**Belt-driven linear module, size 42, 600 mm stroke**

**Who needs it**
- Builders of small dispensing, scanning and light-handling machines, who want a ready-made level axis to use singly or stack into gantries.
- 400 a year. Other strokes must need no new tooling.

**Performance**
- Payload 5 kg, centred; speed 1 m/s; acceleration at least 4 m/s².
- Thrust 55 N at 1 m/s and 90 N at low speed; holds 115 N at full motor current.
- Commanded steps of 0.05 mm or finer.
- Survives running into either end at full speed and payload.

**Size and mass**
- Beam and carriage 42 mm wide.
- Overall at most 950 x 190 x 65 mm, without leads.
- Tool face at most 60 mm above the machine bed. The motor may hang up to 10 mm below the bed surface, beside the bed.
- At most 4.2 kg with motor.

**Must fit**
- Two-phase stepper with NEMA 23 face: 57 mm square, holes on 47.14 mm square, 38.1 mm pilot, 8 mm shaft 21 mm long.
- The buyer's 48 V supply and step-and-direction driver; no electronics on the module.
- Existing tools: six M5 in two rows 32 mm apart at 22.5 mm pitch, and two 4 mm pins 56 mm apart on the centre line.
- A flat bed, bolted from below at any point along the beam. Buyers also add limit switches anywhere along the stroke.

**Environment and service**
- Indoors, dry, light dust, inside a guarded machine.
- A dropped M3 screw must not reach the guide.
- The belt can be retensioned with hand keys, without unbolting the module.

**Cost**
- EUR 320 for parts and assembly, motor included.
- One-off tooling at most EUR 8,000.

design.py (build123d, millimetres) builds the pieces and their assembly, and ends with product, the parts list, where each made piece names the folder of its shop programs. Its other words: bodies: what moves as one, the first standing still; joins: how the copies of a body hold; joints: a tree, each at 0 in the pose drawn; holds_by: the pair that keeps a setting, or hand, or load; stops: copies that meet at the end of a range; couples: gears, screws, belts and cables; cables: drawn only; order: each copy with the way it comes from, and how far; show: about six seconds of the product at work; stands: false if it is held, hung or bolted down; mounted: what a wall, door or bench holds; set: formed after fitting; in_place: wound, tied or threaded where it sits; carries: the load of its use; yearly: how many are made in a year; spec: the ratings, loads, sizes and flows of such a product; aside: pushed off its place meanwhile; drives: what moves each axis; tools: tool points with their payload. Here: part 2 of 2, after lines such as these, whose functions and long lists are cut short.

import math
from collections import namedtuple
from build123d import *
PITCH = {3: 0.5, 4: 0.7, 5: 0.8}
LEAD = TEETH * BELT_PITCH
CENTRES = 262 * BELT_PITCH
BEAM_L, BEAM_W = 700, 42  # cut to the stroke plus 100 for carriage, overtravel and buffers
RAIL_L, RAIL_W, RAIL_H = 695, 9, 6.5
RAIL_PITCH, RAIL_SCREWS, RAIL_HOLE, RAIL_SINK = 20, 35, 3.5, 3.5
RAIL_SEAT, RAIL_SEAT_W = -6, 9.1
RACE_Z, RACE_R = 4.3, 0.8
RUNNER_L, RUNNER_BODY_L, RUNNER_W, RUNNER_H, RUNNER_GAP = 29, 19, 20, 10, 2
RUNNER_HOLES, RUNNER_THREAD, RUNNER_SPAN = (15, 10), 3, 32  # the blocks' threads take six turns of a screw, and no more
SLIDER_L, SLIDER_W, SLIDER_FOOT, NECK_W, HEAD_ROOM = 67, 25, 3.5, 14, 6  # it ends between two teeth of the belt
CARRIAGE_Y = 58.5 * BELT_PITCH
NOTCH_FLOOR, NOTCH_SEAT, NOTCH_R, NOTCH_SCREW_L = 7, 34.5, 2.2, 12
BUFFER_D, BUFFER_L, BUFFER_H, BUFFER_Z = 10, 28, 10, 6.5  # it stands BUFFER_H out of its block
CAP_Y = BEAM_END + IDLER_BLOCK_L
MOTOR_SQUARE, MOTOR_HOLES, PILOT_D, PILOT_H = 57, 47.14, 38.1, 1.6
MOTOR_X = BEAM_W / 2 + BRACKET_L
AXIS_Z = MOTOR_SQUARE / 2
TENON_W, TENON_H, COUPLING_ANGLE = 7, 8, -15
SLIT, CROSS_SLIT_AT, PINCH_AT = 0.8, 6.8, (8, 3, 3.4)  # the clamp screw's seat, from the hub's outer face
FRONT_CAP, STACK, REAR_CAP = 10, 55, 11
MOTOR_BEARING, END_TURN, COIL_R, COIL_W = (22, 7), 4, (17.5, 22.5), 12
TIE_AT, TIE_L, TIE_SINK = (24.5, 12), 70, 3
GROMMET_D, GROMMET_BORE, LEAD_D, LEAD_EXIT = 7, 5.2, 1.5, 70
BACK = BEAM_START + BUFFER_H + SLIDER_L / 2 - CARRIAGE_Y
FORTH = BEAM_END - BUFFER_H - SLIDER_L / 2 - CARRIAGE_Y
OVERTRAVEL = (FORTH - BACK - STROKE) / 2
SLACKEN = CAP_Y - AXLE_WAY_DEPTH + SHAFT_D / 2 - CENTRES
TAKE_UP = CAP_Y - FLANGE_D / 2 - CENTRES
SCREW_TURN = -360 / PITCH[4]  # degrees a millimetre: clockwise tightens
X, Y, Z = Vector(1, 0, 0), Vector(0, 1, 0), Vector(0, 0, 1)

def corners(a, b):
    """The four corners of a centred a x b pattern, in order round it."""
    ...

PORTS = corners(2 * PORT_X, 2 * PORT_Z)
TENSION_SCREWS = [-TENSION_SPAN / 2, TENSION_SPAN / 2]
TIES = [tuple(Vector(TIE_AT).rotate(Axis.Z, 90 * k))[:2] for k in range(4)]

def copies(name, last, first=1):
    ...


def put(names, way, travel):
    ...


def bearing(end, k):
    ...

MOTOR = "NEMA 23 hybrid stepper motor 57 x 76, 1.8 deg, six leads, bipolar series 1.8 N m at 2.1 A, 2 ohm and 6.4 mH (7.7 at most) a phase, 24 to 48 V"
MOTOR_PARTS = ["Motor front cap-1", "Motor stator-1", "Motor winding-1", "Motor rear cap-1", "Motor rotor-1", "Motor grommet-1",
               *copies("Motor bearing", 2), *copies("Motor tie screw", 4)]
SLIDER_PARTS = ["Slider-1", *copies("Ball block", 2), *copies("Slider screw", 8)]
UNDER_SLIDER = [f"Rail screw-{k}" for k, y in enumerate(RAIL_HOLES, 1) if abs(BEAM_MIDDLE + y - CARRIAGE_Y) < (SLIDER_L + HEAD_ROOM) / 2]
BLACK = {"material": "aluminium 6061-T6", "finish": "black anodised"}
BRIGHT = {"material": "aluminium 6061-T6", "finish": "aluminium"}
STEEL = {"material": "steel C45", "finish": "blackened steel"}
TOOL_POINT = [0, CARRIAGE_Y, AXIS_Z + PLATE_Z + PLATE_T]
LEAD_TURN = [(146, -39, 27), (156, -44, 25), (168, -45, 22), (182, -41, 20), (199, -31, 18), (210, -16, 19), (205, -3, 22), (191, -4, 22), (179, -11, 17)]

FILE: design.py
LEAD_ENDS = {
    "#1a1a1a": [(166, -17, 11), (156, -25, 5), (151, -38, 2), (147, -49, 1), (141, -60, 1)],  # A
    "#1f7a3c": [(170, -20, 13), (160, -29, 7), (155, -42, 3), (156, -58, 1), (148, -78, 1)],  # A return
    "#23407c": [(168, -17, 15), (158, -26, 10), (154, -38, 5), (159, -50, 1), (159, -64, 1)],  # B return
    "#b02a22": [(166, -14, 13), (154, -22, 6), (149, -34, 2), (146, -42, 1)],  # B
    "#d8d8d0": [(169, -19, 8), (162, -32, 3), (164, -47, 1), (178, -56, 1)],  # B centre tap
    "#d4b81e": [(173, -22, 9), (166, -36, 3), (171, -46, 1), (187, -45, 1)],  # A centre tap
}


def lead(k, colour):
    """Lead k of the bundle, from the winding's ring through the grommet to its free end."""
    start = Vector(MOTOR_X + LEAD_EXIT, -COIL_R[1], AXIS_Z)
    outside = Vector(start.X, -MOTOR_SQUARE / 2 - 2, AXIS_Z)
    spine = [outside, *map(Vector, LEAD_TURN)]
    across, up = (1.1 * LEAD_D * f(math.radians(60 * k)) for f in (math.cos, math.sin))
    through = [["frame", point + X * across + Z * up, -Y] for point in (start, outside)]
    for n in range(1, len(spine)):
        way = (spine[min(n + 1, len(spine) - 1)] - spine[n - 1]).normalized()
        through.append(["frame", spine[n] + (Z.cross(way) * across + Z * up) * (1 + n / 8), way])
    tail = [through[-1][1], *map(Vector, LEAD_ENDS[colour])]
    through += [["frame", tail[n], (tail[min(n + 1, len(tail) - 1)] - tail[n - 1]).normalized()] for n in range(1, len(tail))]
    return {"d": LEAD_D, "finish": f"{colour} plastic", "through": through}


product = {
    "name": "Belt-driven linear module, size 42, 600 mm stroke",
    "yearly": 400,
    "pieces": {
        "Beam": {"folder": "beam", "material": "aluminium 6063-T6", "finish": "aluminium"},
        "Drive block": {"folder": "drive_block", **BLACK},
        "Bearing cover": {"folder": "bearing_cover", **BLACK},
        "Motor bracket": {"folder": "motor_bracket", **BLACK},
        "Idler block": {"folder": "idler_block", **BLACK},
        "End cap": {"folder": "end_cap", **BLACK},
        "Slider": {"folder": "slider", **BRIGHT},
        "Carriage plate": {"folder": "carriage_plate", **BRIGHT},
        "Belt clamp": {"folder": "belt_clamp", **BRIGHT},
        "Drive pulley": {"folder": "drive_pulley", **BRIGHT, "set": True},
        "Idler pulley": {"folder": "idler_pulley", **BRIGHT, "set": True},
        "Pulley flange": {"folder": "pulley_flange", "material": "aluminium 5052-H32", "finish": "aluminium"},
        "Drive shaft": {"folder": "drive_shaft", **STEEL},
        "Idler axle": {"folder": "idler_axle", **STEEL},
        "Spacer": {"folder": "spacer", **STEEL},
        "Distance sleeve": {"folder": "distance_sleeve", **STEEL},
        "Belt": {"bought": "timing belt HTD 3M, 10 wide, open-ended, polyurethane with steel cords", "material": "TPU", "finish": "#b4b8ae plastic", "grams": 40},
        "Rail": {"bought": f"miniature linear guide rail MGN9, {RAIL_L} long", "material": "bearing steel 100Cr6", "finish": "steel", "grams": 264},
        "Ball block": {"bought": "miniature linear guide ball block MGN9C", "material": "bearing steel 100Cr6", "finish": "steel", "grams": 16,
                       "threads": [{"male": False, "d": 3, "pitch": PITCH[3], "from": [x, y, RUNNER_H], "to": [x, y, RUNNER_H - RUNNER_THREAD]} for x, y in corners(*RUNNER_HOLES)]},
        "Coupling hub": {"bought": "Oldham coupling clamp hub 25, bore 8", **BRIGHT, "grams": 15,
                         "threads": [{"male": False, "d": 3, "pitch": PITCH[3], "from": [PINCH_AT[0], -SLIT / 2, PINCH_AT[2]], "to": [PINCH_AT[0], -9, PINCH_AT[2]]}]},
        "Coupling disc": {"bought": "Oldham coupling disc 25, 3 N m", "material": "acetal (POM)", "finish": "#4a8cc8 plastic", "grams": 7},
        "Motor front cap": {"bought": MOTOR, "material": "aluminium A380", "finish": "aluminium", "grams": 55,
                            "threads": [{"male": False, "d": 3, "pitch": PITCH[3], "from": [x, y, FRONT_CAP], "to": [x, y, 2]} for x, y in TIES]},
        "Motor stator": {"bought": MOTOR, "material": "electrical steel M400-50A", "finish": "#303236 paint", "grams": 560},
        "Motor winding": {"bought": MOTOR, "material": "copper", "finish": "copper", "grams": 110},
        "Motor rear cap": {"bought": MOTOR, "material": "aluminium A380", "finish": "aluminium", "grams": 48},
        "Motor rotor": {"bought": MOTOR, "material": "steel C45", "finish": "steel", "grams": 240},
        "Motor bearing": {"bought": MOTOR, "material": "bearing steel 100Cr6", "finish": "steel", "grams": 12},
        "Motor tie screw": {"bought": MOTOR, "material": "bolt steel 23MnB4", "finish": "zinc steel", "grams": 4,
                            "threads": [{"male": True, "d": 3, "pitch": PITCH[3], "from": [0, 0, 18 - TIE_L], "to": [0, 0, -TIE_L]}]},
        "Motor grommet": {"bought": MOTOR, "material": "rubber NBR", "finish": "black rubber", "grams": 0.2},
        "Buffer": {"bought": f"polyurethane buffer {BUFFER_D} x {BUFFER_L}, 90 Shore A", "material": "TPU", "finish": "black rubber", "grams": 2.6},
        "Blanking plug": {"bought": "push-in rubber plug for a 4.5 hole", "material": "rubber NBR", "finish": "black rubber", "grams": 0.1},
        "Label": {"bought": "self-adhesive label 21 x 44", "material": "PET", "finish": "white plastic", "grams": 0.1},
        "Drive bearing inner ring": {"bought": "BEARING 698"},
        "Drive bearing outer ring": {"bought": "BEARING 698"},
        "Idler bearing inner ring": {"bought": "BEARING 688"},
        "Idler bearing outer ring": {"bought": "BEARING 688"},
        "E-clip": {"bought": "DIN6799 6"},
        "Dowel": {"bought": "ISO2338 3x8"},
        "Rail screw": {"bought": "ISO4762 M3x8"},
        "Slider screw": {"bought": "ISO4762 M3x6"},
        "Coupling screw": {"bought": "ISO4762 M3x10", "finish": "blackened steel"},
        "Drive block screw": {"bought": "ISO4762 M4x12", "finish": "blackened steel"},
        "Bracket screw": {"bought": "ISO4762 M4x12"},
        "Motor screw": {"bought": "ISO4762 M4x12", "finish": "stainless steel"},
        "Tension screw": {"bought": "ISO4762 M4x30", "finish": "blackened steel"},
        "Idler block screw": {"bought": "ISO4762 M4x40", "finish": "blackened steel"},
        "End cap screw": {"bought": "ISO4762 M3x12", "finish": "blackened steel"},
        "Plate screw": {"bought": "ISO4762 M5x16", "finish": "stainless steel"},
        "Cover screw": {"bought": "ISO10642 M3x8", "finish": "blackened steel"},
        "Pulley set screw": {"bought": "ISO4026 M4x6", "finish": "blackened steel"},
        "Clamp screw": {"bought": "ISO10642 M3x12", "finish": "blackened steel"},
    },
    "bodies": {
        "frame": ["Beam-1", "Belt-1"],
        "carriage": [*SLIDER_PARTS, "Belt clamp-1", "Clamp screw-1", "Carriage plate-1", *copies("Plate screw", 2)],
        "drive shaft": ["Drive shaft-1", "Drive pulley-1", *copies("Pulley set screw", 2), *copies("Pulley flange", 2), *copies("Drive bearing inner ring", 2),
                        *copies("Coupling hub", 2), *copies("Coupling screw", 2), "Coupling disc-1", "Motor rotor-1"],
        "tensioner": ["Idler axle-1", "Distance sleeve-1", *copies("Idler bearing inner ring", 2), *copies("Spacer", 2), *copies("E-clip", 2)],
        **{f"tension screw {k}": [f"Tension screw-{k}"] for k in (1, 2)},
        "idler": ["Idler pulley-1", *copies("Pulley flange", 4, 3), *copies("Idler bearing outer ring", 2)],
    },
    "joins": [
        *[[pin, "Beam-1", "press"] for pin in copies("Dowel", 4)],
        *[[pin, "Idler block-1", "press"] for pin in copies("Dowel", 6, 5)],
        *[[pin, "Drive block-1", "press"] for pin in copies("Dowel", 8, 7)],
        *[[inner, "Drive shaft-1", "press"] for inner in copies("Drive bearing inner ring", 2)],
        *[[outer, "Idler pulley-1", "press"] for outer in copies("Idler bearing outer ring", 2)],
        *[["Drive pulley-1", flange, "stake"] for flange in copies("Pulley flange", 2)],
        *[["Idler pulley-1", flange, "stake"] for flange in copies("Pulley flange", 4, 3)],
        ["Coupling hub-1", "Drive shaft-1", "clamp"],
        ["Coupling hub-2", "Motor rotor-1", "clamp"],
        ["Buffer-1", "Drive block-1", "press"],
        ["Buffer-2", "Idler block-1", "press"],
        *[[plug, "Drive block-1", "press"] for plug in copies("Blanking plug", 4)],
        ["Label-1", "Drive block-1", "glue"],
    ],
    "joints": [
        {"name": "travel", "type": "slide", "on": "frame", "moves": "carriage", "at": [0, CARRIAGE_Y, AXIS_Z + RAIL_SEAT + RACE_Z], "axis": [0, 1, 0], "range": [BACK, FORTH]},
        {"name": "drive shaft", "type": "hinge", "on": "frame", "moves": "drive shaft", "at": [0, 0, AXIS_Z], "axis": [-1, 0, 0]},
        {"name": "tension", "type": "slide", "on": "frame", "moves": "tensioner", "at": [0, CENTRES, AXIS_Z], "axis": [0, 1, 0], "range": [SLACKEN, TAKE_UP],
         "holds_by": ["Tension screw-1", "Idler axle-1"]},
        *[{"name": f"tension screw {k}", "type": "hinge", "on": "frame", "moves": f"tension screw {k}", "at": [x, CAP_Y, AXIS_Z], "axis": [0, 1, 0]}
          for k, x in enumerate(TENSION_SCREWS, 1)],
        {"name": "idler", "type": "hinge", "on": "tensioner", "moves": "idler", "at": [0, CENTRES, AXIS_Z], "axis": [-1, 0, 0]},
    ],
    "stops": [
        {"joint": "travel", "at": BACK, "between": ["Slider-1", "Buffer-1"]},
        {"joint": "travel", "at": FORTH, "between": ["Slider-1", "Buffer-2"]},
        {"joint": "tension", "at": SLACKEN, "between": ["Idler axle-1", "Idler block-1"]},
        {"joint": "tension", "at": TAKE_UP, "between": ["Pulley flange-3", "End cap-1"]},
    ],
    "couples": [
        {"follows": "drive shaft", "drive": "travel", "ratio": 360 / LEAD, "between": ["Drive pulley-1", "Slider-1"], "belt": "Belt-1"},
        {"follows": "idler", "drive": "drive shaft", "ratio": 1, "between": ["Idler pulley-1", "Drive pulley-1"], "belt": "Belt-1"},
        *[{"follows": f"tension screw {k}", "drive": "tension", "ratio": SCREW_TURN, "between": [f"Tension screw-{k}", "Idler axle-1"]} for k in (1, 2)],
    ],
    # 1.8 N m on a pitch radius of 15.3 mm holds 115 N. Stepping slowly, the motor pulls out at 0.8 of that torque, 90 N after the drag;
    # on 48 V, 55 N are left at 1 m/s. The full payload has 25 times the rotor's inertia: it takes microsteps and S-ramps of 5 m/s2, which ask 27 N.
    # The payload is for a level axis: with no brake, a lifted load falls when the power goes.
    "drives": [{"joint": "travel", "by": ["Motor stator-1", "Motor rotor-1"], "rated": 55, "peak": 90, "speed": 1000, "brake": False}],
    "tools": [{"on": "Carriage plate-1", "at": TOOL_POINT, "payload_kg": 5}],
    # Supply: one rail, 48 V SELV, 150 W, fused at 4 A in the buyer's cabinet, where the stop button's relay cuts it.
    # Motor: a two-phase step-and-direction driver in that cabinet gives 2.1 A rms a phase, and half of that at rest, through the motor's
    # own AWG 22 leads. The half windings are in series: A on black and green, B on red and blue; the centre taps, yellow and white, stay
    # insulated. The loss, 2 x 2.1 A x 2.1 A x 2 ohm = 17.6 W, is within the 18 W of the unipolar rating, 3 A in 1 ohm.
    # The module has no brake, encoder, sensor, fan or board.
    "cables": [lead(k, colour) for k, colour in enumerate(LEAD_ENDS)],
    "order": [
        {"put": ["Beam-1"]},
        put(copies("Dowel", 2), -Y, 10),
        put(copies("Dowel", 4, 3), Y, 10),
        # On the bare rail, both ball blocks are pressed against the slider's shoulder while their screws are tightened
        {"group": "guide", "steps": [
            {"put": ["Rail-1"]}, put(["Ball block-2"], -Y, 190), put(["Ball block-1"], -Y, 160), put(["Slider-1"], Z, 15), put(copies("Slider screw", 8), Z, 25)]},
        put(["@guide"], -Y, BEAM_L + 10),
        put([screw for screw in copies("Rail screw", RAIL_SCREWS) if screw not in UNDER_SLIDER], Z, 35),
        {**put(UNDER_SLIDER, Z, 35), "aside": {name: [0, 2 * SLIDER_L, 0] for name in SLIDER_PARTS}},
        {"group": "drive block", "steps": [{"put": ["Drive block-1"]}, put(["Buffer-1"], Y, 12), put(["Dowel-7"], -X, 10), put(["Dowel-8"], X, 10)]},
        put(["@drive block"], -Y, 20),
        *[{"put": [f"Drive block screw-{k}"], "path": [[0, -NOTCH_SCREW_L - 1, 0], [x, 0, 0]]} for k, (x, z) in enumerate(PORTS, 1)],
        {"group": "drive pulley", "steps": [
            {"put": ["Drive pulley-1"]}, put(["Pulley flange-1"], -X, 15), put(["Pulley flange-2"], X, 10),
            put(["Drive shaft-1"], X, 35), put(["Pulley set screw-1"], -Z, 20), put(["Pulley set screw-2"], Y, 20),
            put(bearing("Drive", 1), -X, 12), put(bearing("Drive", 2), X, 35)]},
        put(["@drive pulley"], -X, 70),
        put(["Bearing cover-1"], -X, 15),
        put(copies("Cover screw", 4), -X, 15),
        {"group": "idler block", "steps": [{"put": ["Idler block-1"]}, put(["Buffer-2"], -Y, 12), put(copies("Dowel", 6, 5), Y, 10)]},
        put(["@idler block"], Y, 20),
        put(copies("Idler block screw", 4), Y, 90),
        {"group": "idler", "steps": [
            {"put": ["Idler pulley-1"]}, put(["Pulley flange-3"], -X, 10), put(["Pulley flange-4"], X, 10),
            put(bearing("Idler", 1), -X, 12), put(["Idler axle-1"], X, 30), put(["Distance sleeve-1"], X, 25), put(bearing("Idler", 2), X, 20),
            put(["Spacer-1"], -X, 15), put(["Spacer-2"], X, 15), put(copies("E-clip", 2), Z, 25)]},
        put(["@idler"], Y, 45),
        {"put": ["Belt-1"], "in_place": "threaded"},
        put(["End cap-1"], Y, 15),
        put(copies("End cap screw", 4), Y, 20),
        # The tension screws are only started, with the axle on the floor of its way; they are drawn up once the belt is clamped
        put(copies("Tension screw", 2), Y, 40),
        # Both belt ends are pressed into their seats and held down just beyond the slider while the clamp goes on
        put(["Belt clamp-1"], Z, 15),
        put(["Clamp screw-1"], Z, 20),
        put(["Carriage plate-1"], Z, 15),
        put(copies("Plate screw", 2), Z, 30),
        put(["Motor bracket-1"], X, 30),
        put(copies("Bracket screw", 4), X, 65),
        put(["Coupling hub-1"], X, 50),
        put(["Coupling screw-1"], -Y.rotate(Axis.X, COUPLING_ANGLE), 40),
        put(["Coupling disc-1"], X, 40),
        # The motor's hub stays loose on its shaft until the motor is screwed down; then it is slid up to the disc and clamped from below
        {"group": "motor", "steps": [{"put": MOTOR_PARTS}, put(["Coupling hub-2"], -X, 25)]},
        put(["@motor"], X, 35),
        put(copies("Motor screw", 4), X, 90),
        put(["Coupling screw-2"], -Z.rotate(Axis.X, COUPLING_ANGLE), 40),
        put(copies("Blanking plug", 4), -Y, 10),
        put(["Label-1"], Z, 10),
    ],
    "show": [
        {"move": {"travel": FORTH - OVERTRAVEL}, "seconds": 1.6},
        {"move": {"travel": 300}, "seconds": 0.8},
        {"move": {"travel": 100}, "seconds": 0.8},
        {"move": {"travel": BACK + OVERTRAVEL}, "seconds": 0.8},
        {"move": {"travel": 250}, "seconds": 1.1},
        {"move": {"travel": 0}, "seconds": 0.9},
    ],
    "carries": [{"on": ["Carriage plate-1"], "newtons": 50}],
    # It is bolted by DIN 562 M4 nuts in its T-slots into the buyer's machine, which guards belt, coupling and carriage and leaves room under the motor
    "stands": False,
    "mounted": ["Beam-1"],
    "spec": {"grams": 3700, "volts": 48, "mates": [["Motor bracket-1", "NEMA 23"]],
             "loads": [{"on": "Carriage plate-1", "newtons": 115, "way": [0, 1, 0], "at": TOOL_POINT}, {"joint": "drive shaft", "newton_metres": 1.8}]},
}
